Sports clubs, schools and councils have to keep pitches short all season, but few can spare a driver for a ride-on mower every day. They need a battery robotic mower for sports fields that mows and mulches unattended with rotary cutters, finds its way by a guide wire already buried round the pitch, and returns to its dock to charge. It works outdoors in rain, on wet grass and over worn goalmouths, and must neither scalp the bumps nor tear the turf when it turns.

Players and children may walk up to it. Anyone must be able to stop it from above without hunting for a small button, and it must stop when it is lifted or blocked.

The maker is a turf-machinery firm with its own fabrication, machining, welding, painting and assembly. Trade suppliers provide castings, forgings, plastics, rubber, springs, electronics, motors and batteries.

| Need | Target or limit |
|---|---|
| Yearly volume | 1,000 |
| Width cut in one pass | at least 900 mm |
| Cutting height, set by the mower itself | 25 to 80 mm |
| Cutter speed | 3,000 rpm |
| Travel speed on the level | at least 0.9 m/s |
| Slope | 25% |
| Run per charge | 1.8 h at a mean draw of 250 W |
| Battery system, nominal | 26.4 V |
| Length, width, height (gate and shelter) | 1,250 x 1,400 x 600 mm |
| Mass | at most 80 kg |
| Existing dock | on each side, two sprung contacts 170 and 214 mm above ground, 15 A, closing on a body 1,150 to 1,300 mm wide |
| Safety | EN 50636-2-107 |

---

**Cutting 900 mm over uneven ground**

The width and the cutter speed settle the layout. One 900 mm disc at 3,000 rpm has a tip speed of π x 0.9 x 50 = 141 m/s and bridges every hollow. Three discs with 32 mm overlaps need 321 mm each and run at 50 m/s. Five discs of 232 mm run at 36 m/s, so a thrown blade carries about half the energy per gram of the three-disc layout, and each disc follows a smaller patch of ground. I take five, each with its own motor. At 200 mm pitch they cut 4 x 200 + 232 = 1,032 mm.

Overlapping circles cannot share one row, so three heads go in front and two behind, 182 mm further back. Even with one neighbour raised and the other level, the tip circles stay 34 mm apart. The driven wheels follow behind, inside the cut strip.

Each disc carries three swinging blades. At 1 m/s a blade advances 1,000 / 150 = 6.7 mm per cut. A free-turning skid disc under the blades meets the turf first on bumps that rise at up to 13°. On steeper ones the blade tips, 26 mm further out and 6 mm higher, scalp first, so a skid ahead of them has to be worked out.

**Letting each head float**

A head on a single arm tilts as it rises. With a 120 mm arm, the 25 to 80 mm range needs ±13°, which puts the disc's rim 27 mm out of level. Vertical slides stay level but sit in wet clippings. I use two identical trailing arms, 120 mm long and 38 mm apart, as a parallelogram. A swing of ±19.5° gives cuts from 20 to 100 mm with the disc level. At 20 mm the dome under the skid disc is only 1.4 mm off flat ground, so that is the true lower end.

For height I compare five actuators, rigid rods from one shaft, and straps from one shaft. Rods would hold a head down on a bump. A strap only pulls, so it sets the lowest position and lets the head rise. Six reels sit on a 30 mm aluminium tube, five for the heads and one for the drive. I allow 2.2 kg a head, so all five pull 108 N, and the motor's 14.5 mm effective radius needs 108 x 0.0145 = 1.6 N·m. The worm gearmotor gives 3.5 N·m and locks itself. An angle sensor on the tube reads the height, because near the top the drive strap starts a second layer.

Two torsion springs per head take off some weight. Wound 60°, each gives about 0.55 N·m, so the pair lifts about 9 N of the 22 N. A bump still has to lift the rest.

The front heads' straps pull 113 mm behind the spindle. That puts 22 x 113 / 38 = 65 N along each level arm, more than the vertical load. Three times that puts only about 1 MPa on the pivots' eyes.

**Driving and turning on turf**

Four fixed driven wheels would scrub the grass in a turn, and a steered axle adds an actuator and a turning circle. Two independently driven rear wheels with casters at the nose can turn on the spot.

At the 80 kg limit on 25%, gravity takes 190 N and rolling resistance, assumed at 0.1 of the weight, 76 N. With 450 mm wheels that is 266 x 0.225 / 2 = 30 N·m each. I buy 24 V brushless planetary gearmotors rated 30 N·m, 45 N·m peak, at 43 rpm, which gives 1.0 m/s. Their own bearings carry the wheels. With half the mower's weight on one wheel, the 20 mm shaft sees 353 N x 66 mm / 785 mm³ = 30 MPa in bending at its shoulder, or 90 MPa with a threefold shock. The sharp shoulder can double that locally, so the supplier must confirm the shaft's fatigue strength and the bearings for that overhang.

Four casters share the nose, each on a stainless leaf spring. Their one-sided 8 mm cranked rods have a worst lever of 55 mm. At 400 MPa yield, which needs cold-drawn bar, one rod takes 400 x 50 / 55 = about 360 N, half the mower's weight. A hard kerb strike could still bend one, so the rod must grow, and the bores of its bearings with it: 10 mm would take about 710 N.

**A frame that is also the dry box**

A plastic electronics box would need a separate crossmember for the motors. I make the box from 3 mm aluminium, welded at its corners, and bolt a gearmotor into each end, so it serves as crossmember too. Two 25 x 25 x 2 mm tubes run forward from it. With half the mower's weight at mid-span, each sees 26 N·m, which is 29 MPa at a bolt hole and under 90 MPa in a threefold shock, against 170 MPa yield. Fatigue at the holes' edges has yet to be worked out. Steel sleeves keep the bolts from crushing the tubes.

At 1,000 mowers a year, the frame's sheet pieces are laser-cut and bent, with no dies to make. Most head pieces run to 5,000 and more, which justifies moulds for the arms, cases and discs, and blanking dies for the flat parts. Polyamide with 30% glass takes the heads' loads, acetal makes the lift shaft's bearings, and blades, spindles and caster rods are stainless.

**The shell as a sensor**

A single thermoformed sheet this size needs a frame behind it. I choose a rotationally moulded polyethylene shell with two 3 mm skins, 26 mm thick over both in most places. It rests on four rubber buffers with magnets and Hall sensors. The front pair can rise 14 mm on slides, which shows lifting, and the rear pair shows a push. A contact strip in the bumper and five sonars add to that.

The stop is the whole red lid over the console. Pressing it opens one switch and lifting it opens another. The controller brakes the motors at once, and 1.5 s later relays cut all eight. The wheel drives' logic stays awake and shorts their motors, so the mower only creeps on a slope.

**Power and wiring**

The run needs 250 x 1.8 = 450 Wh. A 26.4 V, 19.2 Ah lithium iron phosphate pack holds 507 Wh. It sits behind the box, where its weight loads the driven wheels. Traction and cutting peaks together exceed the 30 A main fuse, so the controller limits their sum. A main switch in the battery lead alone would leave the boards live on the dock, so a second pole breaks the charging lead. Switched off, everything behind the switch is dead, and the mower charges only with it on.

Each head's cable hangs in a loop so that the head can rise, and enters the box through a gland. The shell has one harness with one plug. A pick-up coil at the nose reads the guide wire. Two stainless bars on each flank meet the dock's contacts.

**Building and servicing it**

The box and rails come first, then gearmotors, boards and casters. Heads are built on the bench, lifted in from below and bolted from above, followed by the lift shaft and straps. The box is closed, then battery, wheels and the equipped shell go on. Four M8 bolts and the harness plug free the shell. Blade studs drop out through two holes in the skid disc, so blades are changed without dismantling a head.

**Check against the brief**

- Volume: the chosen processes suit 1,000 a year; not costed.
- Cut width: met, 1,032 mm.
- Cutting height: met, 20 to 100 mm on flat ground.
- Cutter speed: met, 3,000 rpm at the motors' rated 0.16 N·m.
- Travel speed: met, 1.0 m/s.
- Slope: to be tested. Straight uphill at 71.9 kg, each wheel needs 27 N·m of its rated 30, but a turn asks more of one wheel, and wet grass may not give the grip: with roughly two thirds of the weight on the driven wheels, gravity alone needs a friction coefficient of nearly 0.4, so more weight may have to move back.
- Run: the pack covers 1.8 h at 250 W. Whether real mowing stays at that mean is to be tested, as the five cutting motors alone could draw it in long grass. The current that keeps the wheel brakes open comes out of the run too and has to be worked out.
- Voltage: met, 26.4 V.
- Size: met, 1,110 x 1,271 x 466 mm with the lid shut, bumper and wheel arches included.
- Mass: met as drawn, 71.9 kg, but the brakes, their release, the skids ahead of the blades and the thicker caster rods must still fit into the 8.1 kg left.
- Dock: met on position, with the bars 170 and 214 mm up and about 1,223 mm apart over their faces. Contact heating at 15 A is to be tested.
- Scalping: missed on bumps steeper than 13° until there are skids ahead of the blades.
- Work on the pitch: mulching, cutter speed in thick wet grass, turning without tearing the turf, rain sealing and following the wire are to be tested.
- Safety standard: missed until the wheels have a parking brake. The rest is to be tested, including blade stopping time and the stops for lifting and blocking.

One weak spot stays open: the shell overhangs the cut by about 120 mm a side, so edges along walls need trimming. The buyer has yet to say whether that will do. Another could hurt someone and must go before release.

There is no parking brake, and with the main switch off the mower can roll, so each wheel gearmotor needs a brake that grips without power, with a hand release outside the box for pushing. Only 6 mm separate each motor from its drive board, so the box needs a new layout that makes room for the brake. The model still has the old layout, without the brakes, their hand release, the skids ahead of the blades or the thicker caster rods.

design.py (build123d, millimetres) builds the pieces and their assembly, and ends with product, the parts list, where each made piece names the folder of its shop programs. Its other words: bodies: what moves as one, the first standing still; joins: how the copies of a body hold; joints: a tree, each at 0 in the pose drawn; flexible: thin and springy; stops: copies that meet at the end of a range; loops: pins that close a linkage; couples: gears, screws, belts and cables; followers: pushed along until they touch; rolls: how it runs on the floor; springs: their two ends; cables: drawn only; order: each copy with the way it comes from, and how far; show: about six seconds of the product at work; along: threaded on before the wire is fixed; slings: cloth or cord fast to two bodies; yearly: how many are made in a year; spec: the ratings, loads, sizes and flows of such a product; drives: what moves each axis. Part 1 of 4:

FILE: design.py
"""Five-head robotic mower for sports turf. The nose points to -y, the rear axle lies over y = 0."""

from collections import defaultdict
from functools import cache
from math import asin, cos, degrees, hypot, radians, sin, sqrt, tan

from build123d import *
from build123d import SkipClean
from build123d.topology.three_d import BRepBuilderAPI_MakeSolid


# Shell: a double-walled rotational moulding
SHELL_WALL = 3
CORNER_FILL = 2 / 3  # an edge is rounder inside than its wall alone makes it, as powder gathers there
SHELL_DEPTH, RIM_R = 26, 8  # over both skins
SKIRT_Z, SKIRT_DRAFT = 58, 4
SKIRT_HALF, SKIRT_NOSE, SKIRT_CORNER_R, FLANK_R = 619, -802, 335, 4300
NOSE_SWEEP, CORNER_SWEEP, FLANK_SWEEP = 14, 87.5, 97  # where the three arcs of the plan end
SHOULDER_LOW = (240, 628, -787, 325)  # height, half width, nose, corner radius
SHOULDER_HIGH = (340, 506, -719, 228)
DECK_TOP, DECK_CROWN_Y, DECK_R = 356, -55, 7600
TAIL_Y, TAIL_Z = 292, 112
SKIRT_RAMP = (-115, -66)
RELIEF_HALF, RELIEF_Z = 425, 75
FLANK_END = (575, 153, TAIL_Z)  # where the flank runs into the arch
ARCH_R, ARCH_Y, ARCH_Z = 297, -7, 213
ARCH_IN, ARCH_OUT, ARCH_DRAFT = 343, 570, 3
STEP_FOOT, STEP_BROW, STEP_MID, STEP_REAR, STEP_TAIL = (-210, 350), (-186, 380), (0, 403), (160, 406), (256, 260)
SONAR_D, SONAR_BODY_D, SONAR_RIM = 52, 40, 5
POD_R = 33
CATCH, BARB = 3.8, 0.35  # snap-in parts: from the flange to the barb, and the barb past its hole
DRAIN_HEADING = 70  # holes in the rim let out the rain that gets between the skins
TIE_HOLE, TIE_RISE = 6, 9  # push-mount cable ties
SHELL_TIES = [(-35, -420, 0), (-35, -250, 0), *((side * x, y, side * a) for side in (-1, 1) for x, y, a in ((215, -507, 38), (130, -370, 0), (130, -250, 0), (300, -230, 84)))]  # place and heading
NOSE_PODS = [(0, -763, 280, 0), (425, -710, 285, 30), (-425, -710, 285, -30)]  # middle of the face, and its heading
STEP_POD_X, STEP_POD_Y, STEP_POD_Z = 250, -206, 402
STEP_POD_ROWS = [(0, 37, 0), (50, 37, 2), (100, 33, 8), (140, 25, 18), (175, 12, 32)]
NOSE_POD_ROWS, MIDDLE_POD_ROWS = [(0, POD_R, 0), (84, 44, 0)], [(0, POD_R + 1, 0), (50, 44, 0)]
PLINTH_FRONT, PLINTH_BACK = (84, -42, 428), (120, 61, 447)  # half width, y, top
DOME_Y, DOME_R, DOME_TOP = 0, 27, 466
TOWER_HALF, TOWER_TOP, TOWER_BACK = 140, 421, 274
NOTCH_HALF, NOTCH_Y = 75, 33
WINDOW_Y, WINDOW_W, WINDOW_L, WINDOW_Z = 150, 180, 104, 392
FRONT_MOUNT, REAR_MOUNT = (361, -562, 341), (292, 62, 407)  # seats of the four shell bolts
MOUNT_GRIP = 30  # shell thickness at a bolt
BUMPER_Z, BUMPER_H, BUMPER_T, BUMPER_SWEEP = 124, 32, 21, 91.6
FIXTURE_HEADINGS = [0, *(side * a for a in (5.5, 11, 27, 54, 81, 90.6) for side in (-1, 1))]
FIXTURE_T = 5
GROMMET_D, GROMMET_HEAD = 10, 3  # takes the end cap's screw, for which the skin is too thin
END_CAP_L, END_CAP_HEADING, BUMPER_LEAD_HEADING = 28, 91.8, 91.2
PANEL_L, PANEL_H, PANEL_T, PANEL_Z, PANEL_HEADING = 210, 58, 3, 192, 92.8
BAR_D, BAR_SPAN, BAR_PITCH, BAR_R, BAR_RISE, BAR_LEG = 5, 192, 44, 7.5, 4.5, 40
CONSOLE_SCREWS = [(x, WINDOW_Y + y) for x in (-60, 60) for y in (-66, 66)]

# Stop lid, about its hinge
HINGE_Y, HINGE_Z, HINGE_PIN_D, LID_RANGE = 50, 439.5, 6, [-1.5, 126]
LID_T, LID_WALL, TONGUE_HALF = 25, 3, 67
LID_CROWN_R, LID_SLOPE = 1800, 2
LID_FRONT, LID_WAIST, LID_REAR, LID_BOW = (123, 15.5), (148, 115), (150, 215), 33
HINGE_SCREWS = [(-56, 12), (56, 12)]  # close to the ears, which carry the open lid
LID_POSTS, LID_POCKET, RIVET_HEAD = [(-100, 190), (100, 190)], 10, 1
STOP_AT, STOP_RISE, STOP_TRAVEL, REED_AT, REED_D = (0, 170), 5, 4, (28, 170), 10  # the stop switch opens after 1 of its travel
PLUNGER_TRAVEL, PLUNGER_WALL, LID_SPRING = 5.5, 1.5, (16, 1, 13.3)  # spring: outside, wire, fitted length

# Frame
SHEET = 3  # aluminium of the frame
RAIL, RAIL_WALL, RAIL_X, RAIL_ENDS = 25, 2, 300, (-590, 137)
FRAME_Z = 175  # top of the rails
SLEEVE_HOLE = {5: 8.2, 6: 10.2, 8: 12.5}  # for the sleeves that keep bolts from crushing hollow walls
PLATE_Z = FRAME_Z + SHEET
PLATE_FRONT = -640
CROSSBAR_Y, CROSSBAR_H, CROSSBAR_HALF, CROSSBAR_BOLT_Y, CROSSBAR_BOLT_X = -589, 42, 420, -570, 150  # y: rear face of the web
REAR_BAR_Y, REAR_BAR_HALF, REAR_BAR_BOLTS = 146, 355, (100, 124)
FLAP_BOLTS, FLAP_BOLT_Z = (-340, -230, -115, 0, 115, 230, 340), 147
COIL_Y, COIL_Z, COIL_PITCH, COIL_BOLTS = -647, 140, 56, [(-18, -622), (18, -622)]
BOX_X, BOX_Y, BOX_H, BOX_LIP = 380, 70, 110, (20, 26)  # half length, half width, height, flanges
BOX_RELIEF, BOX_CORNER_R = 2 * SHEET + 0.5, 24
COVER_Z, COVER_LIP = FRAME_Z + BOX_H + 2.6, 16  # on 4 of foam
COVER_BOLTS = [(x, y) for y in (-83, 83) for x in (-360, 0, 360)]
HEAD_GLANDS, GLAND_Z = (-170, -125, -80, 125, 170), 258
SENSOR_GLAND_Z, BATTERY_GLAND, SOCKET_AT = 218, (-104, 46), (2, -20)
SWITCH_AT, FUSE_AT, DOUBLER = (-245, 52), (-352, 49), (60, 22)
PLATE_TIES, STAND_TIE = [(x, y) for x in (-283, 283) for y in (-470, -375)], (38, 233)
BATTERY, BATTERY_Y = (340, 100, 105), 150
TRAY_X, TRAY_BOLTS, RETAINER_X = 175, (-38, -20), 192
PAD_T, PAD_SQUEEZED, GASKET_SQUEEZED = 3, 2.5, 0.85

# Traction, measured outward from the end of the box
WHEEL_R, WHEEL_MID, TYRE_W, FELLOE_R, TREAD_R, LUGS = 225, 78, 100, 205, 220, 42
WHEEL_HALF, WHEEL_WEB, WHEEL_WALL, WHEEL_POCKETS = 47, 18, 4.5, 8
PEGS, PEG_D, PEG_H = 8, 16, 5  # inside the tyre, to key it to the wheel
AXLE_D, AXLE_SHOULDER, AXLE_END, KEY = 20, 12, 94, (6, 45, 67)  # key to DIN 6885: width, length, middle
HUB_START, HUB_D, HUB_FLANGE_D, HUB_PCD = 40, 40, 92, 72
GEARMOTOR_L, GEARBOX_PCD, SEAL_PCD, SUPPORT_T = 180, 65, 44, 6

# Casters
CASTER_XS, CASTER_Y, CASTER_TRAIL, CASTER_R, CASTER_W = (-321, -107, 107, 321), -638, 42, 50, 36
ROD_D, ROD_BEND_R, ROD_SIDE, ROD_CRANK_Z, ROD_TOP, ROD_END = 8, 12, 42, 95, 169, 30
LEAF_T, LEAF_Z, LEAF_FRONT, LEAF_BOLTS = 2.5, 135, -36, [(-22, 20), (22, 20)]
SWIVEL_PCD, SWIVEL_H = 34, 22
CASTER_PINS_Z = (LEAF_Z - 8.5, LEAF_Z + LEAF_T + SWIVEL_H + 3.3)

# Cutting heads: z from the blades, y from the spindle
HEAD_PITCH, FRONT_ROW_Y, REAR_ROW_Y = 200, -503, -321  # rows: the arms' fixed pivots
HEADS = [((k - 2) * HEAD_PITCH, REAR_ROW_Y if k % 2 else FRONT_ROW_Y) for k in range(5)]
ARM_L, ARM_GAP, ARM_Z, ARM_HALF, ARM_EYE_D, PIVOT_D = 120, 38, 158, 61, 17, 10
ARM_DROOP, ARM_SWING = 12, 19.5  # as drawn a cut of 35; the swing each way gives 20 to 100
HEAD_BACK, HEAD_DROP = ARM_L * cos(radians(ARM_DROOP)), ARM_L * sin(radians(ARM_DROOP))
BRACKET_WEB, BRACKET_BOLTS = -22, [(-42, -41), (42, -41), (0, CROSSBAR_BOLT_Y - FRONT_ROW_Y)]
SPRING_WIRE, SPRING_R, SPRING_TURNS, SPRING_PITCH, SPRING_X = 2, 7, 6, 2.5, 18
SPRING_LEGS, SPRING_SLOPES, SPRING_PRELOAD = (30, 24), (30, 50), 60  # at the bracket, at the arm
CASE_W, CASE_Z, CASE_H, CASE_WALL, CASE_BOSS, CASE_PIVOT = 80, 46, 83, 3, 50, 98
CAP, CAP_T, CAP_SCREWS = (86, 112), 3, (60, 98)
CAP_Z = CASE_Z + CASE_H + 1.2
MOTOR_D, MOTOR_H, MOTOR_PCD, MOTOR_SHAFT_D = 57, 50, 40, 8
MOTOR_Z = CASE_Z + CASE_WALL + GASKET_SQUEEZED
CUSHION, CUSHION_T, UPPER_WINDOW = 77, 10, 58
CARD_Z = MOTOR_Z + MOTOR_H + CUSHION_T
GUARD_T, DEFLECTOR_X = 2, 130
CUT_R, STUD_R, BLADE_W, BLADE_T, BLADE_HEEL, BLADE_BEVEL = 116, 74, 20, 1, 11, 25
DISC_R, DISC_Z, DISC_T, DISC_SEAT, DRIVE_PIN_R = 93, 1.5, 4, 12, 13
SKID_R, SKID_Z, SKID_T, SKID_PCD, SKID_DOME = 90, -4.5, 1.5, 43, (32, 12.5)
V_RING_H = 3  # fitted height of a V-ring VA-8
SPINDLE_TOP, SET_SCREW_Z = CASE_Z - V_RING_H, 35.5

# Height adjustment
LIFT_Y, LIFT_Z, LIFT_D, LIFT_HALF = -301, 285, 30, 418
REEL_R, REEL_MID, REEL_BOLT = 28, 16.5, -11
STRAP_W, STRAP_T, STRAP_EYE_Z = 25, 1, 150
STRAP_Y = LIFT_Y + REEL_R
DRIVE_REEL_X, PULLEY_R, PULLEY_Y, LIFT_MOTOR_X = 70, 14, -150, 38
PULLEY_Z = LIFT_Z - REEL_R - STRAP_T - PULLEY_R
REELS = [(x, 1 if x >= 0 else -1) for x in (*(x for x, _ in HEADS), DRIVE_REEL_X)]
STAND_X, STAND_BOLTS, LIFT_BEARING_PITCH, ANGLE_SENSOR_DROP = 317, (-40, 40), 58, 31
LIFT_MOTOR_SCREWS = [(u, v) for u in (-14, 14) for v in (-33, 9)]
LIFT_COVER_SCREWS, LIFT_BRACKET_BOLTS = [(0, 31), (0, -111)], [(LIFT_MOTOR_X + 24, z) for z in (205, 255)]

# Shell mounts
BUFFER, SENSOR_OFFSET, SENSOR_PITCH, GUIDE_PITCH, SLIDE_HEAD, SLIDE_L = 30, 28, 20, 44, 3, 38
FRONT_MOUNT_T = 4
RIVET_D, RIVET_HOLE, RIVET_PITCH = 4, 4.1, 42  # two rivets fix each sensor tongue to the shell and take the torque of its bolt
MOUNT_DROP = MOUNT_GRIP + 1 + BUFFER  # from the bolt's seat to the foot of the buffer
FRONT_MOUNT_BOLT_Z, FRONT_MOUNT_BOLTS, REAR_MOUNT_BOLTS = 199, (-16, 16), [(-50, -17), (50, -17)]

# Boards: length, width, and where each of those in the box lies along it
BOARD_T, BOARD_Z, BOARD_EDGE, BOARD_R = 1.6, FRAME_Z + 12, 5, 3
PERIPHERAL_BOARD, CUTTING_BOARD, TRACTION_CARD, HEAD_CARD = (150, 116, -52), (98, 116, 77), (62, 116, 163), (75, 75, 10)
BOX_BOARDS = [("Peripheral board", *PERIPHERAL_BOARD), ("Cutting control board", *CUTTING_BOARD), *(("Traction card", *TRACTION_CARD[:2], side * TRACTION_CARD[2]) for side in (-1, 1))]
BOARD_PLACES = [Pos(x, 0, BOARD_Z) * Rot(0, 0, 180 * piece.startswith("Cutting")) for piece, _, _, x in BOX_BOARDS]
SENSOR_LEADS = ("front right", "coil", "lift", "angle", "front left")
PERIPHERAL_PLUGS = {"battery": (-52, 42), "right wheel": (-46, 17), "left wheel": (6, 17), "cutting": (35, 34), "charge": (65, 34), "shell": (54, -27), "right bus": (-62, -20), "left bus": (66, -11), "cutting bus": (65, -39),
                    "rear right": (-62, -33), "rear left": (-12, -32), **{name: (29 * k - 58, -48) for k, name in enumerate(SENSOR_LEADS)}}
SENSOR_GLANDS = [PERIPHERAL_BOARD[2] + PERIPHERAL_PLUGS[name][0] for name in SENSOR_LEADS]
COVER_GLANDS = [(PERIPHERAL_BOARD[2] + x, y) for x, y in (PERIPHERAL_PLUGS["rear right"], PERIPHERAL_PLUGS["rear left"])]
CUTTING_PLUGS, HEAD_OUTLETS = {"supply": (-9, 44), "bus": (-34, -43)}, [(24, 15 * k - 30) for k in range(5)]
TRACTION_PLUGS = {"supply": (-8, 49), "motor": (0, 17), "hall": (-6, -44), "bus": (12, -44)}
HEAD_PLUGS = {"cable": (21.5, 6), "motor": (-6, 8), "hall": (-15, -17)}

CLEAR = {3: 3.4, 4: 4.5, 5: 5.5, 6: 6.6, 8: 9}  # clearance holes, ISO 273 medium
CLINCH = {5: (6.4, 8.7, 2), 6: (8.7, 11, 4)}  # self-clinching nuts: hole, body, height
LOW = (Align.CENTER, Align.CENTER, Align.MIN)
HIGH = (Align.CENTER, Align.CENTER, Align.MAX)
UP, DOWN, FORE, AFT = (0, 0, 1), (0, 0, -1), (0, -1, 0), (0, 1, 0)


# ---------------------------------------------------------------- common features


def sind(angle):
    return sin(radians(angle))


def cosd(angle):
    return cos(radians(angle))


def tand(angle):
    return tan(radians(angle))


def spot(x=0, y=0, z=0, way=UP):
    """A place whose z axis points along way."""
    return Plane((x, y, z), (0, way[0], 0) if way[0] else (1, 0, 0), way).location


def ring_of(diameter, count, start=0):
    return [(diameter / 2 * cosd(start + 360 * k / count), diameter / 2 * sind(start + 360 * k / count)) for k in range(count)]


def corners_of(length, width):
    return [(x * length / 2, y * width / 2) for y in (-1, 1) for x in (-1, 1)]


def holes(diameter, places, depth=12):
    """Round holes at points or places, depth each way."""
    with Locations(*places):
        Cylinder(diameter / 2, 2 * depth, mode=Mode.SUBTRACT)


def turned(profile):
    """A solid of revolution about z from its outline of radius and height."""
    with BuildPart() as body:
        with BuildSketch(Plane.XZ):
            Polygon(*profile, align=None)
        revolve(axis=Axis.Z)
    return body.part


def tube(outside, bore, z0, z1):
    return turned([(bore / 2, z0), (outside / 2, z0), (outside / 2, z1), (bore / 2, z1)])


def tapped(d, pitch, depth):
    """A blind tapped hole from z = 0 down, drilled three pitches deeper."""
    r, end = (d - pitch) / 2, -depth - 3 * pitch
    return turned([(0, 0), (d / 2, 0), (d / 2, -depth), (r, -depth), (r, end), (0, end - r * tand(31))])


def hollowed(body, void):
    """A rotational moulding: the body with a closed void inside it."""
    return Solid(BRepBuilderAPI_MakeSolid(body.shell().wrapped, Shell.cast(void.shell().wrapped.Reversed()).wrapped).Solid())


def folded(plane, line, t, span, radius=None):
    """Sheet metal bent along its middle line in plane, running over span along the plane's normal."""
    line = [Vector(p) for p in line]
    ways = [(b - a).normalized() for a, b in zip(line, line[1:])]
    pairs = list(zip([ways[0], *ways], [*ways, ways[-1]]))
    mitres = [Vector(-(a + b).Y, (a + b).X) * (t / 2 / (1 + a.dot(b))) for a, b in pairs]
    with BuildPart() as sheet:
        with BuildSketch(plane.offset(span[0])) as section:
            Polygon(*(p + m for p, m in zip(line, mitres)), *[p - m for p, m in zip(line, mitres)][::-1], align=None)
            for p, m, (a, b) in list(zip(line, mitres, pairs))[1:-1]:
                inward = m if a.cross(b).Z > 0 else -m
                fillet(section.vertices().sort_by_distance(p + inward)[0], radius or t)
                fillet(section.vertices().sort_by_distance(p - inward)[0], (radius or t) + t)
        extrude(amount=span[1] - span[0])
    return sheet.part


def blank_corners(part, t):
    """The corners of a sheet piece's outline that lie clear of its bends."""
    bends = [v.center() for f in part.faces().filter_by(GeomType.CYLINDER) if f.area > 60 * t for v in f.vertices()]
    return [e for e in creases(part, floor=-1000) if e.geom_type == GeomType.LINE and abs(e.length - t) < 0.01 and all((e @ 0.5 - p).length > 2 * t + 1 for p in bends)]


# ---------------------------------------------------------------- shell


def heading(angle):
    """The level direction that is turned by angle from straight ahead toward +x."""
    return Vector(sind(angle), -cosd(angle))


def plan_arcs(half, nose, corner_r, flank_r):
    """Centre, radius, first and last heading of the nose, corner and flank arcs of the D-shaped plan."""
    nose_r = corner_r + (half - corner_r - (flank_r - corner_r) * (1 - sind(CORNER_SWEEP))) / sind(NOSE_SWEEP)
    nose_at = Vector(0, nose + nose_r)
    corner_at = nose_at + heading(NOSE_SWEEP) * (nose_r - corner_r)
    flank_at = corner_at - heading(CORNER_SWEEP) * (flank_r - corner_r)
    return [(nose_at, nose_r, -NOSE_SWEEP, NOSE_SWEEP), (corner_at, corner_r, NOSE_SWEEP, CORNER_SWEEP), (flank_at, flank_r, CORNER_SWEEP, FLANK_SWEEP)]


def plan(z, arcs):
    """The D-shaped outline at height z."""
    nose, *right = [[at + heading(a) * r + Vector(0, 0, z) for a in (a0, (a0 + a1) / 2, a1)] for at, r, a0, a1 in arcs]
    left = [[Vector(-p.X, p.Y, z) for p in arc[::-1]] for arc in right[::-1]]
    return Face(Wire([*(Edge.make_three_point_arc(*arc) for arc in (*left, nose, *right)), Edge.make_line(right[-1][-1], left[0][0])]))


def skirt_arcs(z, inset=0):
    back = (z - SKIRT_Z) * tand(SKIRT_DRAFT) + inset / cosd(SKIRT_DRAFT)
    return plan_arcs(SKIRT_HALF - back, SKIRT_NOSE + back, SKIRT_CORNER_R - back, FLANK_R - back)


def shoulder_arcs(z, inset):
    rates = [(b - a) / (SHOULDER_HIGH[0] - SHOULDER_LOW[0]) for a, b in zip(SHOULDER_LOW, SHOULDER_HIGH)]
    _, half, nose, corner_r = (a + rate * (z - SHOULDER_LOW[0]) for a, rate in zip(SHOULDER_LOW, rates))
    side, front = inset * hypot(1, rates[1]), inset * hypot(1, rates[2])
    return plan_arcs(half - side, nose + front, corner_r - (side + front) / 2, FLANK_R)


def on_skirt(angle, z, inset=0):
    """The plane that touches the skirt at that heading and height: z points out, y up the wall."""
    at, r, _, _ = next(arc for arc in skirt_arcs(z) if abs(angle) <= arc[3])
    spot = at + heading(abs(angle)) * r
    out = heading(angle) * cosd(SKIRT_DRAFT) + Vector(0, 0, sind(SKIRT_DRAFT))
    return Plane((spot.X if angle >= 0 else -spot.X, spot.Y, z), heading(angle + 90), out).offset(-inset)


def creases(shape, near=None, floor=SKIRT_Z):
    """The edges at which two faces of a solid meet at an angle, above floor and within the box of near."""
    sides, box = defaultdict(list), (near or shape).bounding_box(optimal=False)
    for face in shape.faces():
        for edge in face.edges():
            sides[edge].append(face)
    within = lambda p: p.Z > floor + 0.1 and all(a - 0.1 < v < b + 0.1 for a, v, b in zip(box.min, p, box.max))
    return [e for e, f in sides.items() if len(f) == 2 and within(p := e @ 0.5) and f[0].normal_at(p).get_angle(f[1].normal_at(p)) > 8]


def hull(inset, edge_r):
    """Skirt, shoulder and deck, inset from the outer skin."""
    levels = (SKIRT_Z - 30, DECK_TOP + 10)
    with BuildPart() as body:
        loft([plan(z, skirt_arcs(z, inset)) for z in levels], ruled=True)
        loft([plan(z, shoulder_arcs(z, inset)) for z in (levels[0] - 5, levels[1] + 5)], ruled=True, mode=Mode.INTERSECT)
        with Locations((0, DECK_CROWN_Y, DECK_TOP - DECK_R)):
            Cylinder(DECK_R - inset, 4 * SKIRT_HALF, rotation=(0, 90, 0), mode=Mode.INTERSECT)
        fillet([e for e in creases(body.part) if e.bounding_box().min.Z > ARCH_Z - 30 and e.bounding_box().min.Y < 0], edge_r)
        for side in (-1, 1):
            split(bisect_by=Plane((side * FLANK_END[0], *FLANK_END[1:]), z_dir=(side, 1, 0.25)).offset(-inset), keep=Keep.BOTTOM)
        split(bisect_by=Plane.XZ.offset(inset - FLANK_END[1] - 30))
        fillet([e for f in body.faces().filter_by(GeomType.PLANE) if abs(f.normal_at().X) > 0.5 for e in f.edges() if e.geom_type != GeomType.LINE], edge_r - 4)
    return body.part


def arch(inset, inner_r, outer_r):
    """The wheel arch on the +x side."""
    r, foot = ARCH_R - inset, TAIL_Z - ARCH_Z - 75
    with BuildPart() as body:
        with BuildSketch(Plane.YZ.offset(ARCH_IN - 30)):
            with BuildLine(Location((ARCH_Y, ARCH_Z))):
                crown = CenterArc((0, 0), r, 1.2, 177.6)
                Polyline(crown @ 1, (-r + foot * tand(1.2), foot), (r / cosd(1.2) - foot * tand(1.2), foot), crown @ 0)
            make_face()
        extrude(amount=ARCH_OUT - ARCH_IN + 60)
        for x, way, edge_r in ((ARCH_IN, -1, inner_r), (ARCH_OUT, 1, outer_r)):
            split(bisect_by=Plane((x, 0, ARCH_Z), z_dir=(way, 0, tand(ARCH_DRAFT))).offset(-inset), keep=Keep.BOTTOM)
            cheek = body.faces().sort_by(Axis.X)[0 if way < 0 else -1]
            fillet(cheek.edges().sort_by(Axis.Z)[1:], edge_r)
    return body.part


def step(inset, edge_r):
    """The raised deck between the arches, and the tail below it."""
    run = (STEP_BROW[0] - STEP_FOOT[0]) / (STEP_BROW[1] - STEP_FOOT[1])
    toe, low = (STEP_FOOT[0] - 70 * run, STEP_FOOT[1] - 70), SKIRT_Z - 50
    with BuildPart() as body:
        with BuildSketch(Plane.YZ) as side:
            with BuildLine():
                ThreePointArc(STEP_BROW, STEP_MID, STEP_REAR)
                Polyline(STEP_REAR, STEP_TAIL, (STEP_TAIL[0] + (STEP_TAIL[1] - low) * tand(1.2), low), (toe[0], low), toe, STEP_BROW)
            make_face()
            if inset:
                offset(amount=-inset, kind=Kind.INTERSECTION)
            fillet([v for v in side.vertices() if v.Y > TAIL_Z and v.X > STEP_FOOT[0]], edge_r)
        extrude(amount=ARCH_IN + 90, both=True)
    return body.part


def pod_plane(x, y, z, angle=0):
    return Plane((x, y, z), heading(angle + 90), heading(angle) + Vector(0, 0, tand(2)))


def pod(rows, inset, edge_r):
    """A sonar's hood, lofted back from its face through rows of depth, radius and drop."""
    sections = []
    for depth, r, drop in rows:
        left, top, right = (Vector((r - inset) * cosd(a), (r - inset) * sind(a) - drop, -max(depth, inset)) for a in (174, 90, 6))
        feet = [Vector(p.X + side * (p.Y + 75) * tand(6), -75, p.Z) for p, side in ((right, 1), (left, -1))]
        sections.append(Face(Wire([Edge.make_three_point_arc(left, top, right), *Wire.make_polygon([right, *feet, left], close=False).edges()])))
    with BuildPart() as hood:
        loft(sections)
        fillet(hood.faces().sort_by(Axis.Z)[-1].edges().sort_by(Axis.Y)[1:], edge_r)
    return hood.part


def scoop(inset):
    """The dish that clears the lower half of the middle sonar."""
    rows = [(-inset, POD_R + inset / 2, -inset / 3), (32 - inset, POD_R + 24 + inset / 2, 21 - inset / 3)]
    with BuildPart() as dish:
        loft([Face(Wire.make_circle(r, Plane((0, y, z), AFT, UP))) for z, r, y in rows])
        fillet(dish.edges().sort_by(Axis.Z)[0], 6 + inset)
    return dish.part


def mirrored(right):
    """A symmetric outline from the corners of its right half."""
    return [*right, *((-x, y) for x, y in right[::-1])]


def drafted(corners, radii, top, bottom, draft, inset=0):
    """A block with round corners (negative radii are hollow) that widens by draft from its outline at top to bottom."""
    sections = []
    for z in (bottom, top):
        grow = abs(top - z) * tand(draft) - inset
        with BuildSketch(Plane.XY.offset(z)) as outline:
            Polygon(*corners, align=None)
            if grow:
                offset(amount=grow, kind=Kind.INTERSECTION)
            sharp = [outline.vertices().sort_by_distance(p)[0].center() for p in corners]
            for p, r in zip(sharp, radii if isinstance(radii, list) else [radii] * len(corners)):
                fillet(outline.vertices().sort_by_distance(p)[0], abs(r + grow))
        sections.append(outline.sketch.face().outer_wire())
    return Solid.make_loft(sections, ruled=True)


def oblong(half, y0, y1):
    return [(half, y0), (half, y1), (-half, y1), (-half, y0)]


def tower(inset):
    """The console tower on the tail, with the plinth in front of the lid; the lid's tongue lies in the plinth's notch."""
    (half, back, high), top = PLINTH_BACK, PLINTH_BACK[2] + 2
    rise = (high - PLINTH_FRONT[2]) / (back - PLINTH_FRONT[1])
    with BuildPart() as seat:
        right = [(NOTCH_HALF, NOTCH_Y), (NOTCH_HALF, back), (2 * TOWER_HALF, back), (2 * TOWER_HALF, 2 * TOWER_BACK)]
        add(drafted(mirrored(right), [11, -11, 20, 20, 20, 20, -11, 11], TOWER_TOP - inset, top + 5, 2, -inset))
        fillet(seat.edges().group_by(Axis.Z)[0], 8 + inset)
    with BuildPart() as body:
        add(drafted(mirrored([PLINTH_FRONT[:2], (half, back - 30), (TOWER_HALF, TOWER_BACK)]), [40, 60, 18, 18, 60, 40], top, SKIRT_Z, 1.5, inset))
        split(bisect_by=Plane((0, back, high), z_dir=(0, -rise, 1)).offset(-inset), keep=Keep.BOTTOM)
        add(seat.part, mode=Mode.SUBTRACT)
        fillet(creases(body.part), 7.5 - inset * CORNER_FILL)
    return body.part


def over_rim(lift):
    """All that lies above the shell's lower edge, raised by lift."""
    with BuildPart() as above:
        for plane, edge, mode in ((Plane.YZ, [(-900, SKIRT_Z), (SKIRT_RAMP[0], SKIRT_Z), (SKIRT_RAMP[1], TAIL_Z), (900, TAIL_Z)], Mode.ADD),
                                  (Plane.XZ.offset(900), [(-RELIEF_HALF - 34, RELIEF_Z - 34), (-RELIEF_HALF, RELIEF_Z), (RELIEF_HALF, RELIEF_Z), (RELIEF_HALF + 34, RELIEF_Z - 34)], Mode.SUBTRACT)):
            far, way = (600, 1) if mode == Mode.ADD else (0, -1)
            with BuildSketch(plane) as side:
                Polygon(*[*edge, (edge[-1][0], far), (edge[0][0], far)][::way], align=None)
                fillet([side.vertices().sort_by_distance(p)[0] for p in edge[1:3]], 16)
                if lift:
                    offset(amount=-way * lift, kind=Kind.INTERSECTION)
            extrude(amount=700 if mode == Mode.ADD else 300, both=True, mode=mode)
        fillet(above.edges(Select.NEW).filter_by(Axis.Y).filter_by_position(Axis.Z, 0, SKIRT_Z + lift + 1), 16 - lift)
    return above.part


@cache
def outer_body(inset):
    """The shell's outer shape, or with inset the inner side of its outer skin."""
    floor = Plane.XY.offset(SKIRT_Z - 13)
    wheel_arch = arch(inset, 28 - inset, 14 - inset).split(floor)
    blended = [(wheel_arch, 8), (wheel_arch.mirror(Plane.YZ), 8), (tower(inset).split(floor), 9),
               *((pod_plane(x, STEP_POD_Y, STEP_POD_Z) * pod(STEP_POD_ROWS, inset, 7 - inset * CORNER_FILL), 7.5) for x in (-STEP_POD_X, STEP_POD_X)),
               *((pod_plane(*at) * pod(NOSE_POD_ROWS, inset, 7 - inset * CORNER_FILL), 7) for at in NOSE_PODS[1:]),
               (pod_plane(*NOSE_PODS[0]).offset(1.5) * pod(MIDDLE_POD_ROWS, inset, 7 - inset / 3), 7),
               (Pos(0, DOME_Y, DOME_TOP - DOME_R) * Solid.make_sphere(DOME_R - inset), 6)]
    with BuildPart() as body:
        add([hull(inset, 14 - inset).split(floor), step(inset, 18 - inset).split(floor)])
        fillet([e for e in creases(body.part) if abs((e @ 0.5).X) < 1 and (e @ 0.5).Z > STEP_FOOT[1]], 14 + inset)
        for feature, radius in blended:
            add(feature)
            fillet(creases(body.part, feature), radius + inset)
        add(pod_plane(*NOSE_PODS[0]) * scoop(inset), mode=Mode.SUBTRACT)
    return body.part


@cache
def room(grow):
    """The hollow under the shell, or with grow the inner side of its inner skin."""
    depth, floor = SHELL_DEPTH - grow, Plane.XY.offset(SKIRT_Z - 18)
    well = arch(depth, 20 + grow, 16 + grow).split(floor)
    with BuildPart() as bay:
        add(drafted(oblong(WINDOW_W / 2 + 18, WINDOW_Y - 108, WINDOW_Y + 86), 20, WINDOW_Z + grow, floor.origin.Z, 1.5, -grow))
        fillet(bay.edges().group_by(Axis.Z)[-1], 7 + grow)
    with BuildPart() as body:
        add([hull(depth, 16 + grow).split(floor), step(depth, 16 + grow).split(floor)])
        fillet([e for e in creases(body.part) if abs((e @ 0.5).X) < 1 and (e @ 0.5).Z > STEP_TAIL[1] and (e @ 0.5).Y < 0], 14 - grow)
        for feature in (well, well.mirror(Plane.YZ)):
            add(feature)
            fillet(creases(body.part, feature), 11 - grow)
        add(bay.part)
        fillet(creases(body.part, bay.part), 7 - grow)
    return body.part


def window(grow):
    """The opening over the console, which passes through both skins."""
    return drafted(oblong(WINDOW_W / 2, WINDOW_Y - WINDOW_L / 2, WINDOW_Y + WINDOW_L / 2), 14, WINDOW_Z - 2, TOWER_TOP + 5, 4, -grow)


def mount_seats():
    return [(side * x, y, z) for x, y, z in (FRONT_MOUNT, REAR_MOUNT) for side in (-1, 1)]


@cache
def shell_body(inset):
    """The room between the two mould halves; with the wall as inset, the void between the skins."""
    with BuildPart() as body:
        add(outer_body(inset), clean=False)
        add(room(inset), mode=Mode.SUBTRACT, clean=False)
        add(over_rim(inset), mode=Mode.INTERSECT, clean=False)
        fillet([e for e in creases(body.part, floor=0) if (e @ 0.5).Z < TAIL_Z + 10], RIM_R - inset * CORNER_FILL)
        add(window(inset), mode=Mode.SUBTRACT)
        fillet(creases(body.part, window(inset)), 7 - inset * CORNER_FILL)
        top, under, seat = -inset, inset - MOUNT_GRIP, RIVET_PITCH / 2 + RIVET_D  # level seats on both skins
        add([Pos(*at) * Rot(0, 0, 40) * turned([(0, top), (17, top), (32, top - 5), (seat + 15, under + 5), (seat, under), (0, under)]) for at in mount_seats()], clean=False)
    return body.part


def sonar_planes():
    return [*(pod_plane(*at) for at in NOSE_PODS), *(pod_plane(x, STEP_POD_Y, STEP_POD_Z) for x in (STEP_POD_X, -STEP_POD_X))]


def shell_ties():
    """Where the harness is tied to the underside of the deck; z points down, y along the cable."""
    r, found = DECK_R - SHELL_DEPTH, []
    for x, y, angle in SHELL_TIES:
        found.append(Pos(x, DECK_CROWN_Y, DECK_TOP - DECK_R) * Rot(degrees(asin((DECK_CROWN_Y - y) / r)), 0, 0) * Pos(0, 0, r) * Rot(0, 0, angle) * Rot(180, 0, 0))
    return found


def shell_holes():
    """Place, diameter and depth of each hole that is drilled after moulding."""
    found = [(at.location, SONAR_BODY_D, 85 if k < len(NOSE_PODS) else 20) for k, at in enumerate(sonar_planes())]
    found += [(spot(x, STEP_POD_Y + 55, DECK_TOP, DOWN), 14, 14) for x in (-STEP_POD_X, STEP_POD_X)]  # sonar leads
    found += [(spot(*at), SLEEVE_HOLE[8], MOUNT_GRIP + 3) for at in mount_seats()]
    found += [(spot(x + u, y + v, z - MOUNT_GRIP, DOWN), RIVET_HOLE, 8) for x, y, z in mount_seats() for u, v in ring_of(RIVET_PITCH, 2)]
    found += [(on_skirt(a, BUMPER_Z).location, SLEEVE_HOLE[5], SHELL_DEPTH + 3) for a in (*FIXTURE_HEADINGS, BUMPER_LEAD_HEADING)]
    for side in (-1, 1):
        found += [(on_skirt(side * END_CAP_HEADING, BUMPER_Z).location, GROMMET_D, 10)]
        found += [(spot(*on_skirt(side * DRAIN_HEADING, SKIRT_Z, SHELL_DEPTH / 2).origin, DOWN), 6, 8)]
        found += [(on_skirt(side * PANEL_HEADING, PANEL_Z).location * Pos(*p), SLEEVE_HOLE[5], SHELL_DEPTH + 5) for p in corners_of(BAR_SPAN, BAR_PITCH)]
    found += [(spot(x, y, WINDOW_Z, DOWN), 7, 8) for x, y in CONSOLE_SCREWS]
    found += [(spot(x, HINGE_Y + y, TOWER_TOP), SLEEVE_HOLE[5], TOWER_TOP - WINDOW_Z + 3) for x, y in HINGE_SCREWS]
    found += [(spot(x, HINGE_Y + y, TOWER_TOP), 6, 8) for x, y in LID_POSTS]
    found += [(at, TIE_HOLE, 8) for at in shell_ties()]
    return found + [(spot(STOP_AT[0], HINGE_Y + STOP_AT[1], TOWER_TOP), 12.2, TOWER_TOP - WINDOW_Z + 3), (spot(REED_AT[0], HINGE_Y + REED_AT[1], WINDOW_Z, DOWN), REED_D, 8)]


@cache
def make_shell():
    skins = hollowed(shell_body(0), shell_body(SHELL_WALL))
    with SkipClean(), BuildPart() as shell:
        add(skins, clean=False)
        add([at * Solid.make_cylinder(d / 2, depth + 2, Plane.XY.offset(-depth)) for at, d, depth in shell_holes()], mode=Mode.SUBTRACT, clean=False)
    return shell.part


@cache
def lid_body(inset):
    """The stop lid as its mould closes round it; with the wall as inset, its void. The hinge runs along x."""
    rise = LID_T / 2
    right = [(TONGUE_HALF - 0.5, 0.5 - rise), (TONGUE_HALF - 0.5, LID_FRONT[1]), LID_FRONT, LID_WAIST, LID_REAR]
    corners = mirrored(right)
    corners.insert(len(right), (0, LID_REAR[1] + LID_BOW))
    with BuildPart() as pocket:  # for a spring
        Cone(12 + inset, 10 + inset, LID_POCKET + 1 + inset, align=LOW)
        fillet(pocket.edges().sort_by(Axis.Z)[-1], 3 + inset)
    with BuildPart() as lid:
        add(drafted(corners, [9, -3, 9, 700, 18, 550, 18, 700, 9, -3, 9], rise + 10, inset - rise, 1.5, inset))
        add(Pos(0, 0, rise) * Rot(90 + LID_SLOPE, 0, 0) * Pos(0, -LID_CROWN_R, -2 * LID_REAR[1]) * Solid.make_cylinder(LID_CROWN_R - inset, 4 * LID_REAR[1]), mode=Mode.INTERSECT)
        fillet(creases(lid.part, floor=-LID_T), 6 - inset * CORNER_FILL)
        add([Pos(x, y, -rise - 1) * pocket.part for x, y in LID_POSTS], mode=Mode.SUBTRACT)
        fillet(creases(lid.part, floor=-LID_T), 5 - inset * CORNER_FILL)
    return lid.part


@cache
def make_stop_lid():
    with BuildPart() as lid:
        add(hollowed(lid_body(0), lid_body(LID_WALL)))
        holes(8, [spot(way=(1, 0, 0))], TONGUE_HALF + 1)
        holes(REED_D, [(*REED_AT, -LID_T / 2)], 6)
    return lid.part


@cache
def make_lid_hinge():
    floor, ear = TOWER_TOP - HINGE_Z + 1, TONGUE_HALF + 2.3
    with BuildPart() as hinge:
        add(folded(Plane.XZ, [(-ear, 7), (-ear, floor), (ear, floor), (ear, 7)], 2, (-21, 7)))
        with Locations((-ear, 20, 0), (ear, 20, 0)):  # the ears stay clear of the lid's shoulders
            Box(12, 20, 2 * LID_T, mode=Mode.SUBTRACT)
        fillet(hinge.edges().filter_by(Axis.X).group_by(Axis.Z)[-1], 6)
        holes(HINGE_PIN_D + 0.3, [spot(way=(1, 0, 0))], 2 * ear)
        holes(CLINCH[5][0], [(x, y, floor) for x, y in HINGE_SCREWS], 3)
    return hinge.part


PLUNGER_FOOT, PLUNGER_TOP = RIVET_HEAD + PLUNGER_TRAVEL, HINGE_Z - LID_T / 2 + LID_POCKET - TOWER_TOP


@cache
def make_spring_cap():
    """Rides on its post under the screw's head, and holds the lid up."""
    floor, seat = PLUNGER_FOOT + PLUNGER_WALL, LID_SPRING[2]
    return turned([(3.15, PLUNGER_FOOT), (6.4, PLUNGER_FOOT), (6.6, seat), (8.4, seat), (8.4, seat + 1), (7, PLUNGER_TOP), (4.9, PLUNGER_TOP), (4.7, floor), (3.15, floor)])


def round_the_nose(section):
    """A section (out from the skirt, up) carried round the nose at the bumper's height."""
    lengths = []
    for at, r, a0, a1 in skirt_arcs(BUMPER_Z):
        wall = on_skirt(a0, BUMPER_Z)
        lengths.append(Solid.revolve(Plane(wall.origin, wall.z_dir, -wall.x_dir) * section, min(a1, BUMPER_SWEEP) - a0, Axis(at, UP)))
    return lengths + [length.mirror(Plane.YZ) for length in lengths[1:]]


@cache
def make_bumper():
    with BuildSketch() as section:
        Rectangle(BUMPER_T, BUMPER_H, align=(Align.MIN, Align.CENTER))
        fillet(section.vertices().group_by(Axis.X)[-1], BUMPER_H / 2 - 1)
        with Locations((6.5, 0)):  # chambers for the fixtures and the contact strip
            Rectangle(7, 15, mode=Mode.SUBTRACT)
        with Locations((14, 0)):
            Rectangle(4, 12, mode=Mode.SUBTRACT)
    with BuildPart() as bumper:
        add(round_the_nose(section.face()))
        holes(SLEEVE_HOLE[5], [on_skirt(a, BUMPER_Z).location for a in FIXTURE_HEADINGS], 5)
        holes(4, [on_skirt(BUMPER_LEAD_HEADING, BUMPER_Z).location], 13)
    return bumper.part


@cache
def make_bumper_contact_strip():
    with BuildSketch() as section:
        with Locations((13.6, 0)):
            Rectangle(3, 11)
    with BuildPart() as strip:
        add(round_the_nose(section.face()))
    return strip.part


@cache
def make_bumper_fixture():
    with BuildPart() as fixture:
        with BuildSketch():
            RectangleRounded(20, 14, 3)
        extrude(amount=FIXTURE_T)
        holes(5, [(0, 0)])
    return fixture.part


@cache
def make_bumper_end_cap():
    with BuildPart() as cap:
        for wall, mode in ((0, Mode.ADD), (2.5, Mode.SUBTRACT)):
            with BuildPart(mode=mode) as block:
                with BuildSketch():
                    Rectangle(END_CAP_L - 2 * wall, BUMPER_H + 1 - 2 * wall)
                extrude(amount=BUMPER_T - 2 - wall, taper=1.5)
                fillet(block.edges().group_by(Axis.Z)[-1].filter_by(Axis.X), 9 - wall)
        with Locations((0, 0, GROMMET_HEAD)):
            Cone(5, 5.3, BUMPER_T - 3 - GROMMET_HEAD, align=LOW)
        Cone(3.2, 2.9, BUMPER_T - 2, align=LOW, mode=Mode.SUBTRACT)
    return cap.part


@cache
def make_charging_panel():
    with BuildPart() as panel:  # lies on the flank, where a flush seat would lock in the mould
        with BuildSketch(Plane.XY.offset(-2)):
            RectangleRounded(PANEL_L, PANEL_H, 4)
        extrude(amount=PANEL_T + 2, taper=3)
        with Locations((0, 0, -FLANK_R + 12)):
            Cylinder(FLANK_R - 12, 2 * PANEL_H, rotation=(90, 0, 0), mode=Mode.SUBTRACT)
        with BuildSketch(Plane.XY.offset(BAR_RISE - BAR_D / 2)):
            with GridLocations(0, BAR_PITCH, 1, 2):
                SlotCenterToCenter(BAR_SPAN, 9)
        extrude(amount=PANEL_T, mode=Mode.SUBTRACT)
        with BuildSketch():
            with GridLocations(BAR_SPAN - 4, BAR_PITCH, 2, 2):
                SlotCenterToCenter(4, BAR_D + 1)
        extrude(amount=PANEL_T, both=True, mode=Mode.SUBTRACT)
    return panel.part


def bent_rod(points, d, radius):
    with BuildPart() as rod:
        with BuildLine() as path:
            FilletPolyline(*points, radius=radius)
        with BuildSketch(Plane(points[0], z_dir=Vector(points[1]) - Vector(points[0]))):
            Circle(d / 2)
        sweep(path=path.wire())
    return rod.part


BAR_PATH = [(-BAR_SPAN / 2, 0, -BAR_LEG), (-BAR_SPAN / 2, 0, BAR_RISE), (BAR_SPAN / 2, 0, BAR_RISE), (BAR_SPAN / 2, 0, -BAR_LEG)]


@cache
def make_charging_contact():
    return bent_rod(BAR_PATH, BAR_D, BAR_R)


# ---------------------------------------------------------------- frame

PLATE_BOLTS_Y = (CROSSBAR_BOLT_Y, -440, *(LIFT_Y + y for y in STAND_BOLTS))
BOX_BOLTS_Y = (-52, 52)
RAIL_BOLTS_Y = (*PLATE_BOLTS_Y, *BOX_BOLTS_Y, *REAR_BAR_BOLTS)
HEAD_BOLTS = [(x + u, y + v) for x, y in HEADS for u, v in BRACKET_BOLTS]


def on_rails(ys):
    return [(x, y) for x in (-RAIL_X, RAIL_X) for y in ys]


def board_holes(length, width):
    return corners_of(length - 2 * BOARD_EDGE, width - 2 * BOARD_EDGE)


STANDOFFS = [(x + u, v) for _, length, width, x in BOX_BOARDS for u, v in board_holes(length, width)]


@cache
def make_side_rail():
    with BuildPart() as rail:
        with BuildSketch(Plane.XZ.offset(-RAIL_ENDS[1])):
            Rectangle(RAIL, RAIL)
            Rectangle(RAIL - 2 * RAIL_WALL, RAIL - 2 * RAIL_WALL, mode=Mode.SUBTRACT)
        extrude(amount=RAIL_ENDS[1] - RAIL_ENDS[0])
        holes(CLEAR[6], [(0, y) for y in RAIL_BOLTS_Y], RAIL)
        holes(SLEEVE_HOLE[6], [(0, y, RAIL / 2) for y in RAIL_BOLTS_Y])
    return rail.part


@cache
def make_front_plate():
    front_row, rear_row, finger = FRONT_ROW_Y + 8, REAR_ROW_Y - 4, LIFT_Y + 56
    window = [(115, -552), (255, -552), (255, -492), (172, -410), (155, -420)]
    with BuildPart() as plate:
        with BuildSketch() as outline:
            Polygon(*mirrored([(385, PLATE_FRONT), (480, -545), (480, front_row), (RAIL_X + 25, front_row), (RAIL_X + 25, finger), (RAIL_X - 22, finger), (RAIL_X - 22, rear_row), (125, rear_row), (125, -365), (76, front_row)]), align=None)
            for side in (-1, 1):
                Polygon(*((side * x, y) for x, y in window), align=None, mode=Mode.SUBTRACT)
            fillet(outline.vertices(), 6)
        extrude(amount=SHEET)
        holes(CLEAR[6], [*on_rails(PLATE_BOLTS_Y), *HEAD_BOLTS, *COIL_BOLTS, *((x, CROSSBAR_BOLT_Y) for x in (-CROSSBAR_BOLT_X, CROSSBAR_BOLT_X))])
        holes(TIE_HOLE, PLATE_TIES)
    return plate.part


@cache
def make_front_crossbar():
    web, top = CROSSBAR_Y - SHEET / 2, CROSSBAR_H - SHEET / 2
    with BuildPart() as bar:
        add(folded(Plane.YZ, [(PLATE_FRONT, top), (web, top), (web, SHEET / 2), (CROSSBAR_BOLT_Y + 14, SHEET / 2)], SHEET, (-CROSSBAR_HALF, CROSSBAR_HALF)))
        chamfer(bar.edges().filter_by(Axis.Z).group_by(Axis.Y)[0], 36)
        holes(CLEAR[6], [(x, CROSSBAR_BOLT_Y) for x in (0, *(side * v for side in (-1, 1) for v in (CROSSBAR_BOLT_X, RAIL_X, 2 * HEAD_PITCH)))])
        holes(CLINCH[6][0], [(x + u, CASTER_Y + v, top) for x in CASTER_XS for u, v in LEAF_BOLTS])
        holes(CLINCH[6][0], [spot(side * FRONT_MOUNT[0] + u, web, FRONT_MOUNT_BOLT_Z - PLATE_Z, AFT) for side in (-1, 1) for u in FRONT_MOUNT_BOLTS])
    return bar.part


@cache
def make_coil_support():
    leg, low = COIL_Y + SHEET / 2, COIL_Z - PLATE_Z
    with BuildPart() as support:
        add(folded(Plane.YZ, [(COIL_BOLTS[0][1] + 14, SHEET / 2), (leg, SHEET / 2), (leg, low - 20)], SHEET, (-38, 38)))
        fillet(blank_corners(support.part, SHEET), 5)
        holes(CLEAR[6], COIL_BOLTS)
        holes(CLEAR[5], [spot(side * COIL_PITCH / 2, leg, low, AFT) for side in (-1, 1)])
    return support.part


@cache
def make_electrical_box():
    half, top = SHEET / 2, BOX_H - SHEET / 2
    with BuildPart() as box:  # the four upright seams and their reliefs are TIG welded shut; the beads are left out
        for plane, wall, lip, run in ((Plane.YZ, BOX_Y, BOX_LIP[1], BOX_X), (Plane.XZ, BOX_X, BOX_LIP[0], BOX_Y)):
            add(folded(plane, mirrored([(wall + lip, top), (wall - half, top), (wall - half, half)]), SHEET, (BOX_RELIEF - run, run - BOX_RELIEF)))
            with BuildSketch(plane):  # each wall reaches on to the corner
                with Locations((wall - half, BOX_H / 2), (half - wall, BOX_H / 2)):
                    Rectangle(SHEET, BOX_H - 2 * BOX_RELIEF)
            extrude(amount=run - SHEET - 0.3, both=True)
        holes(CLEAR[6], on_rails(BOX_BOLTS_Y))
        holes(4.2, STANDOFFS)
        holes(CLINCH[6][0], [(x, y, top) for x, y in COVER_BOLTS], SHEET)
        holes(20.4, [spot(x, -BOX_Y, GLAND_Z - FRAME_Z, AFT) for x in HEAD_GLANDS])
        holes(16.4, [spot(x, -BOX_Y, SENSOR_GLAND_Z - FRAME_Z, AFT) for x in SENSOR_GLANDS])
        holes(6, [spot(x, -BOX_Y, z - FRAME_Z, AFT) for x, z in LIFT_BRACKET_BOLTS])
        holes(12.4, [SWITCH_AT])
        holes(16.4, [FUSE_AT])
        for side in (-1, 1):
            end = spot(side * BOX_X, 0, WHEEL_R - FRAME_Z, (side, 0, 0))
            holes(50.4, [end])
            holes(CLEAR[5], [end * Pos(*p) for p in ring_of(GEARBOX_PCD, 4, 45)])
    return box.part


@cache
def make_box_corner():
    """Welded in between two flanges of the box, so that the gasket bears all round."""
    with BuildPart() as corner:
        with BuildSketch() as outline:
            Rectangle(BOX_LIP[0] + BOX_RELIEF, BOX_LIP[1] + BOX_RELIEF, align=Align.MIN)
            fillet(outline.vertices().sort_by_distance((0, 0))[-1], BOX_CORNER_R)
        extrude(amount=SHEET / 2, both=True)
    return corner.part


@cache
def make_box_doubler():
    """Welded to the floor all round; spreads the pull of a rail's bolt toward the wall."""
    with BuildPart() as doubler:
        with BuildSketch():
            RectangleRounded(*DOUBLER, 5)
        extrude(amount=SHEET)
        holes(CLEAR[6], [(0, 0)])
    return doubler.part


@cache
def make_box_gasket():
    with BuildPart() as gasket:
        with BuildSketch():
            RectangleRounded(2 * (BOX_X + BOX_LIP[0]), 2 * (BOX_Y + BOX_LIP[1]), BOX_CORNER_R)
            RectangleRounded(2 * BOX_X + 4, 2 * BOX_Y + 4, 8, mode=Mode.SUBTRACT)
        extrude(amount=4)
        holes(7, COVER_BOLTS)
    return gasket.part


@cache
def make_box_cover():
    """The rear lip and, in front, the guard keep it flat on its gasket between the bolts."""
    x, y = BOX_X + BOX_LIP[0], BOX_Y + BOX_LIP[1]
    with BuildPart() as cover:
        add(folded(Plane.YZ, [(-y, SHEET / 2), (y + 1, SHEET / 2), (y + 1, COVER_LIP)], SHEET, (-x, x)))
        fillet(cover.edges().filter_by(Axis.Z).group_by(Axis.Y)[0], BOX_CORNER_R)
        fillet(cover.edges().filter_by(Axis.Y).group_by(Axis.Z)[-1], 5)
        holes(7.5, COVER_BOLTS)
        holes(16.4, COVER_GLANDS)
        holes(20.4, [BATTERY_GLAND])
        holes(32.4, [SOCKET_AT])
        holes(6, [(side * REAR_MOUNT[0] + u, REAR_MOUNT[1] + v) for side in (-1, 1) for u, v in REAR_MOUNT_BOLTS])
    return cover.part


@cache
def make_box_guard():
    with BuildPart() as guard:
        add(folded(Plane.YZ, [(12, 0.75), (-15, 0.75), (-32, -16.25)], 1.5, (-BOX_X + 5, BOX_X - 5)))
        fillet(blank_corners(guard.part, 1.5), 5)
        holes(7.5, [(x, 0) for x, _ in COVER_BOLTS[:3]])
    return guard.part

@cache
def make_rear_crossbar():
    leg, low = REAR_BAR_Y - SHEET / 2, FLAP_BOLT_Z - FRAME_Z
    with BuildPart() as bar:
        add(folded(Plane.YZ, [(BOX_Y + 6, SHEET / 2), (leg, SHEET / 2), (leg, low - 15)], SHEET, (-REAR_BAR_HALF, REAR_BAR_HALF)))
        fillet(blank_corners(bar.part, SHEET), 5)
        holes(CLEAR[6], [*on_rails(REAR_BAR_BOLTS), *((side * (TRAY_X + 42), BATTERY_Y + y) for side in (-1, 1) for y in TRAY_BOLTS)])
        holes(CLEAR[6], [spot(x, leg, low, AFT) for x in FLAP_BOLTS])
    return bar.part


def flap_strip(drop):
    with BuildPart() as strip:
        with BuildSketch():
            with Locations((0, 13 - drop / 2)):
                RectangleRounded(2 * REAR_BAR_HALF, drop, 5)
        extrude(amount=SHEET)
        holes(CLEAR[6], [(x, 0) for x in FLAP_BOLTS])
    return strip.part


@cache
def make_mudflap():
    return flap_strip(90)


@cache
def make_mudflap_plate():
    return flap_strip(26)


@cache
def make_strap_anchor():
    with BuildPart() as anchor:
        add(folded(Plane.YZ, [(-12, SHEET / 2), (20, SHEET / 2), (20, 42)], SHEET, (-20, 20)))
        fillet(blank_corners(anchor.part, SHEET), 8)
        holes(CLEAR[6], [(0, 0)])
        holes(16, [spot(0, 20, 26, AFT)])
    return anchor.part


@cache
def make_battery_support():
    lip = BATTERY[1] / 2 + 1.7
    with BuildPart() as support:
        add(folded(Plane.YZ, mirrored([(lip, 28), (lip, SHEET / 2)]), SHEET, (-55, 55)))
        fillet(blank_corners(support.part, SHEET), 5)
        holes(CLEAR[6], [*((42, side * y) for side in (-1, 1) for y in TRAY_BOLTS), (RETAINER_X - TRAY_X, -8), (RETAINER_X - TRAY_X, 8)])
    return support.part


@cache
def make_battery_retainer():
    leg, top = BATTERY[0] / 2 + 1.2, BATTERY[2] + 2 * PAD_SQUEEZED + 1
    with BuildPart() as retainer:
        add(folded(Plane.XZ, mirrored([(RETAINER_X + 12, 1), (leg, 1), (leg, top)]), 2, (-15, 15)))
        fillet(blank_corners(retainer.part, 2), 5)
        holes(7.5, [(-RETAINER_X, 0), (RETAINER_X, 0)])
    return retainer.part


@cache
def make_battery_pad():
    with BuildPart() as pad:
        with BuildSketch():
            RectangleRounded(30, 90, 4)
        extrude(amount=PAD_T)
    return pad.part


def bare_board(length, width, radius=BOARD_R, mounted=True):
    with BuildPart() as board:
        with BuildSketch():
            RectangleRounded(length, width, radius)
        extrude(amount=BOARD_T)
        if mounted:
            holes(3.2, board_holes(length, width))
    return board.part


@cache
def make_peripheral_board():
    return bare_board(*PERIPHERAL_BOARD[:2])


@cache
def make_cutting_control_board():
    return bare_board(*CUTTING_BOARD[:2])


@cache
def make_traction_card():
    return bare_board(*TRACTION_CARD[:2])


@cache
def make_head_drive_card():
    (x, y), (u, v) = HEAD_PLUGS["motor"], HEAD_PLUGS["cable"]
    with BuildPart() as card:
        add(bare_board(*HEAD_CARD, mounted=False))
        holes(1.6, [(x, y + 7 * k) for k in (-1, 0, 1)])  # for the motor's three leads
        holes(3, [(u - 1.7, v)])  # for the peg of the right-angle Micro-Fit header
    return card.part


# ---------------------------------------------------------------- shell mounts


def sensor_holes(at):
    return [at * Pos(side * SENSOR_PITCH / 2, 0) for side in (-1, 1)]


@cache
def make_front_mount_bracket():
    leg, low = CROSSBAR_Y - FRONT_MOUNT[1] + FRONT_MOUNT_T / 2, FRONT_MOUNT_BOLT_Z - (FRONT_MOUNT[2] - MOUNT_DROP - SLIDE_HEAD)
    with BuildPart() as bracket:
        add(folded(Plane.YZ, [(leg, low - 12), (leg, -FRONT_MOUNT_T / 2), (SENSOR_OFFSET + 10, -FRONT_MOUNT_T / 2)], FRONT_MOUNT_T, (-31, 31)))
        fillet(blank_corners(bracket.part, FRONT_MOUNT_T), 5)
        holes(13, [(0, 0)])
        holes(CLEAR[5], ring_of(GUIDE_PITCH, 2))
        holes(3, sensor_holes(Pos(0, SENSOR_OFFSET)))
        holes(CLEAR[6], [spot(x, leg, low, AFT) for x in FRONT_MOUNT_BOLTS])
    return bracket.part


@cache
def make_rear_mount_bracket():
    foot = COVER_Z + 1.5 * SHEET - (REAR_MOUNT[2] - MOUNT_DROP)
    with BuildPart() as bracket:
        add(folded(Plane.XZ, mirrored([(61, foot), (34, foot), (34, -SHEET / 2)]), SHEET, (-20, SENSOR_OFFSET + 12)))
        fillet(blank_corners(bracket.part, SHEET), 5)
        holes(CLEAR[8], [(0, 0)])
        holes(3, sensor_holes(Pos(0, -SENSOR_OFFSET)))
        holes(7.5, [(x, y, foot) for x, y in REAR_MOUNT_BOLTS])
    return bracket.part


def flanged_bearing(bore, length, pitch):
    """A moulded plain bearing with a two-bolt flange below z = 0."""
    r = bore / 2
    with BuildPart() as bearing:
        with BuildSketch():
            Circle(r + 6)
            SlotCenterToCenter(pitch, 15)
        extrude(amount=-3)
        Cone(r + 3.3, r + 3.3 - length * tand(1), length, align=LOW)
        with Locations((0, 0, -3)):
            Cone(r + 0.25, r, length + 3, align=LOW, mode=Mode.SUBTRACT)
        holes(CLEAR[5], ring_of(pitch, 2))
    return bearing.part


@cache
def make_slide_guide():
    return flanged_bearing(12.2, 17, GUIDE_PITCH)


SLIDE_BORE = 8.5
SLIDE_PROFILE = [(5.5, -SLIDE_L), (6, 0.5 - SLIDE_L), (6, 0), (11, 0), (11, SLIDE_HEAD - 0.5), (10.5, SLIDE_HEAD)]


@cache
def make_mount_slide():
    with BuildPart() as slide:
        add(turned([(0, -SLIDE_L), *SLIDE_PROFILE, (0, SLIDE_HEAD)]))
        holes(SLIDE_BORE, [(0, 0)], SLIDE_L)
    return slide.part


@cache
def make_sensor_tongue():
    with BuildPart() as tongue:
        add(folded(Plane.YZ, [(-13, 0.5), (19, 0.5), (19, -13.5), (SENSOR_OFFSET + 8, -13.5)], 1, (-13, 13)))
        Box(RIVET_PITCH + 4 * RIVET_D, 26, 1, align=LOW)
        fillet(blank_corners(tongue.part, 1), 3)
        holes(CLEAR[8], [(0, 0)])
        holes(RIVET_HOLE, ring_of(RIVET_PITCH, 2))
    return tongue.part


# ---------------------------------------------------------------- traction


def round_plate(outside, bore, t, *patterns):
    """A ring with circles of holes, each given by its diameter and its points."""
    with BuildPart() as plate:
        with BuildSketch():
            Circle(outside / 2)
            Circle(bore / 2, mode=Mode.SUBTRACT)
        extrude(amount=t)
        for d, points in patterns:
            holes(d, points)
    return plate.part


@cache
def make_gearmotor_gasket():
    return round_plate(86, 51, 1, (CLEAR[5], ring_of(GEARBOX_PCD, 4, 45)))


SEAL_D = 35  # shaft seal 25 x 35


def support_blank():
    return round_plate(86, SEAL_D - 2, SUPPORT_T, (6, ring_of(GEARBOX_PCD, 4, 45)))


@cache
def make_gearmotor_support():
    with BuildPart() as support:
        add(support_blank())
        holes(SEAL_D, [(0, 0)])
        chamfer(support.edges(Select.LAST).filter_by(GeomType.CIRCLE).sort_by(Axis.Z)[-1], 0.5)
        holes(4, ring_of(SEAL_PCD, 4))
    return support.part


@cache
def make_sealing_plate():
    return round_plate(55, 27, 2, (CLEAR[4], ring_of(SEAL_PCD, 4)))


@cache
def make_wheel_spacer():
    return tube(25, 21, AXLE_SHOULDER, HUB_START)


HUB_SEAT, HUB_END = WHEEL_MID - WHEEL_WEB, WHEEL_MID + WHEEL_WEB
HUB_PROFILE = [(HUB_D / 2 - 1, HUB_START), (HUB_D / 2, HUB_START + 1), (HUB_D / 2, HUB_SEAT - 10), (HUB_FLANGE_D / 2 - 0.5, HUB_SEAT - 10), (HUB_FLANGE_D / 2, HUB_SEAT - 9.5),
               (HUB_FLANGE_D / 2, HUB_SEAT - 0.5), (HUB_FLANGE_D / 2 - 0.5, HUB_SEAT), (HUB_D / 2, HUB_SEAT), (HUB_D / 2, HUB_END - 1), (HUB_D / 2 - 1, HUB_END)]
KEYWAY_TOP = AXLE_D / 2 + 2.8  # DIN 6885


@cache
def make_wheel_hub():
    with BuildPart() as hub:
        add(turned([(0, HUB_START), *HUB_PROFILE, (0, HUB_END)]))
        holes(AXLE_D, [(0, 0)], HUB_END)
        chamfer(hub.edges().filter_by(GeomType.CIRCLE).filter_by(lambda e: abs(e.radius - AXLE_D / 2) < 0.01), 0.5)
        with Locations((KEYWAY_TOP / 2, 0)):
            Box(KEYWAY_TOP, KEY[0], 2 * HUB_END, mode=Mode.SUBTRACT)
        holes(8, ring_of(HUB_PCD, 4, 45), HUB_END)
    return hub.part
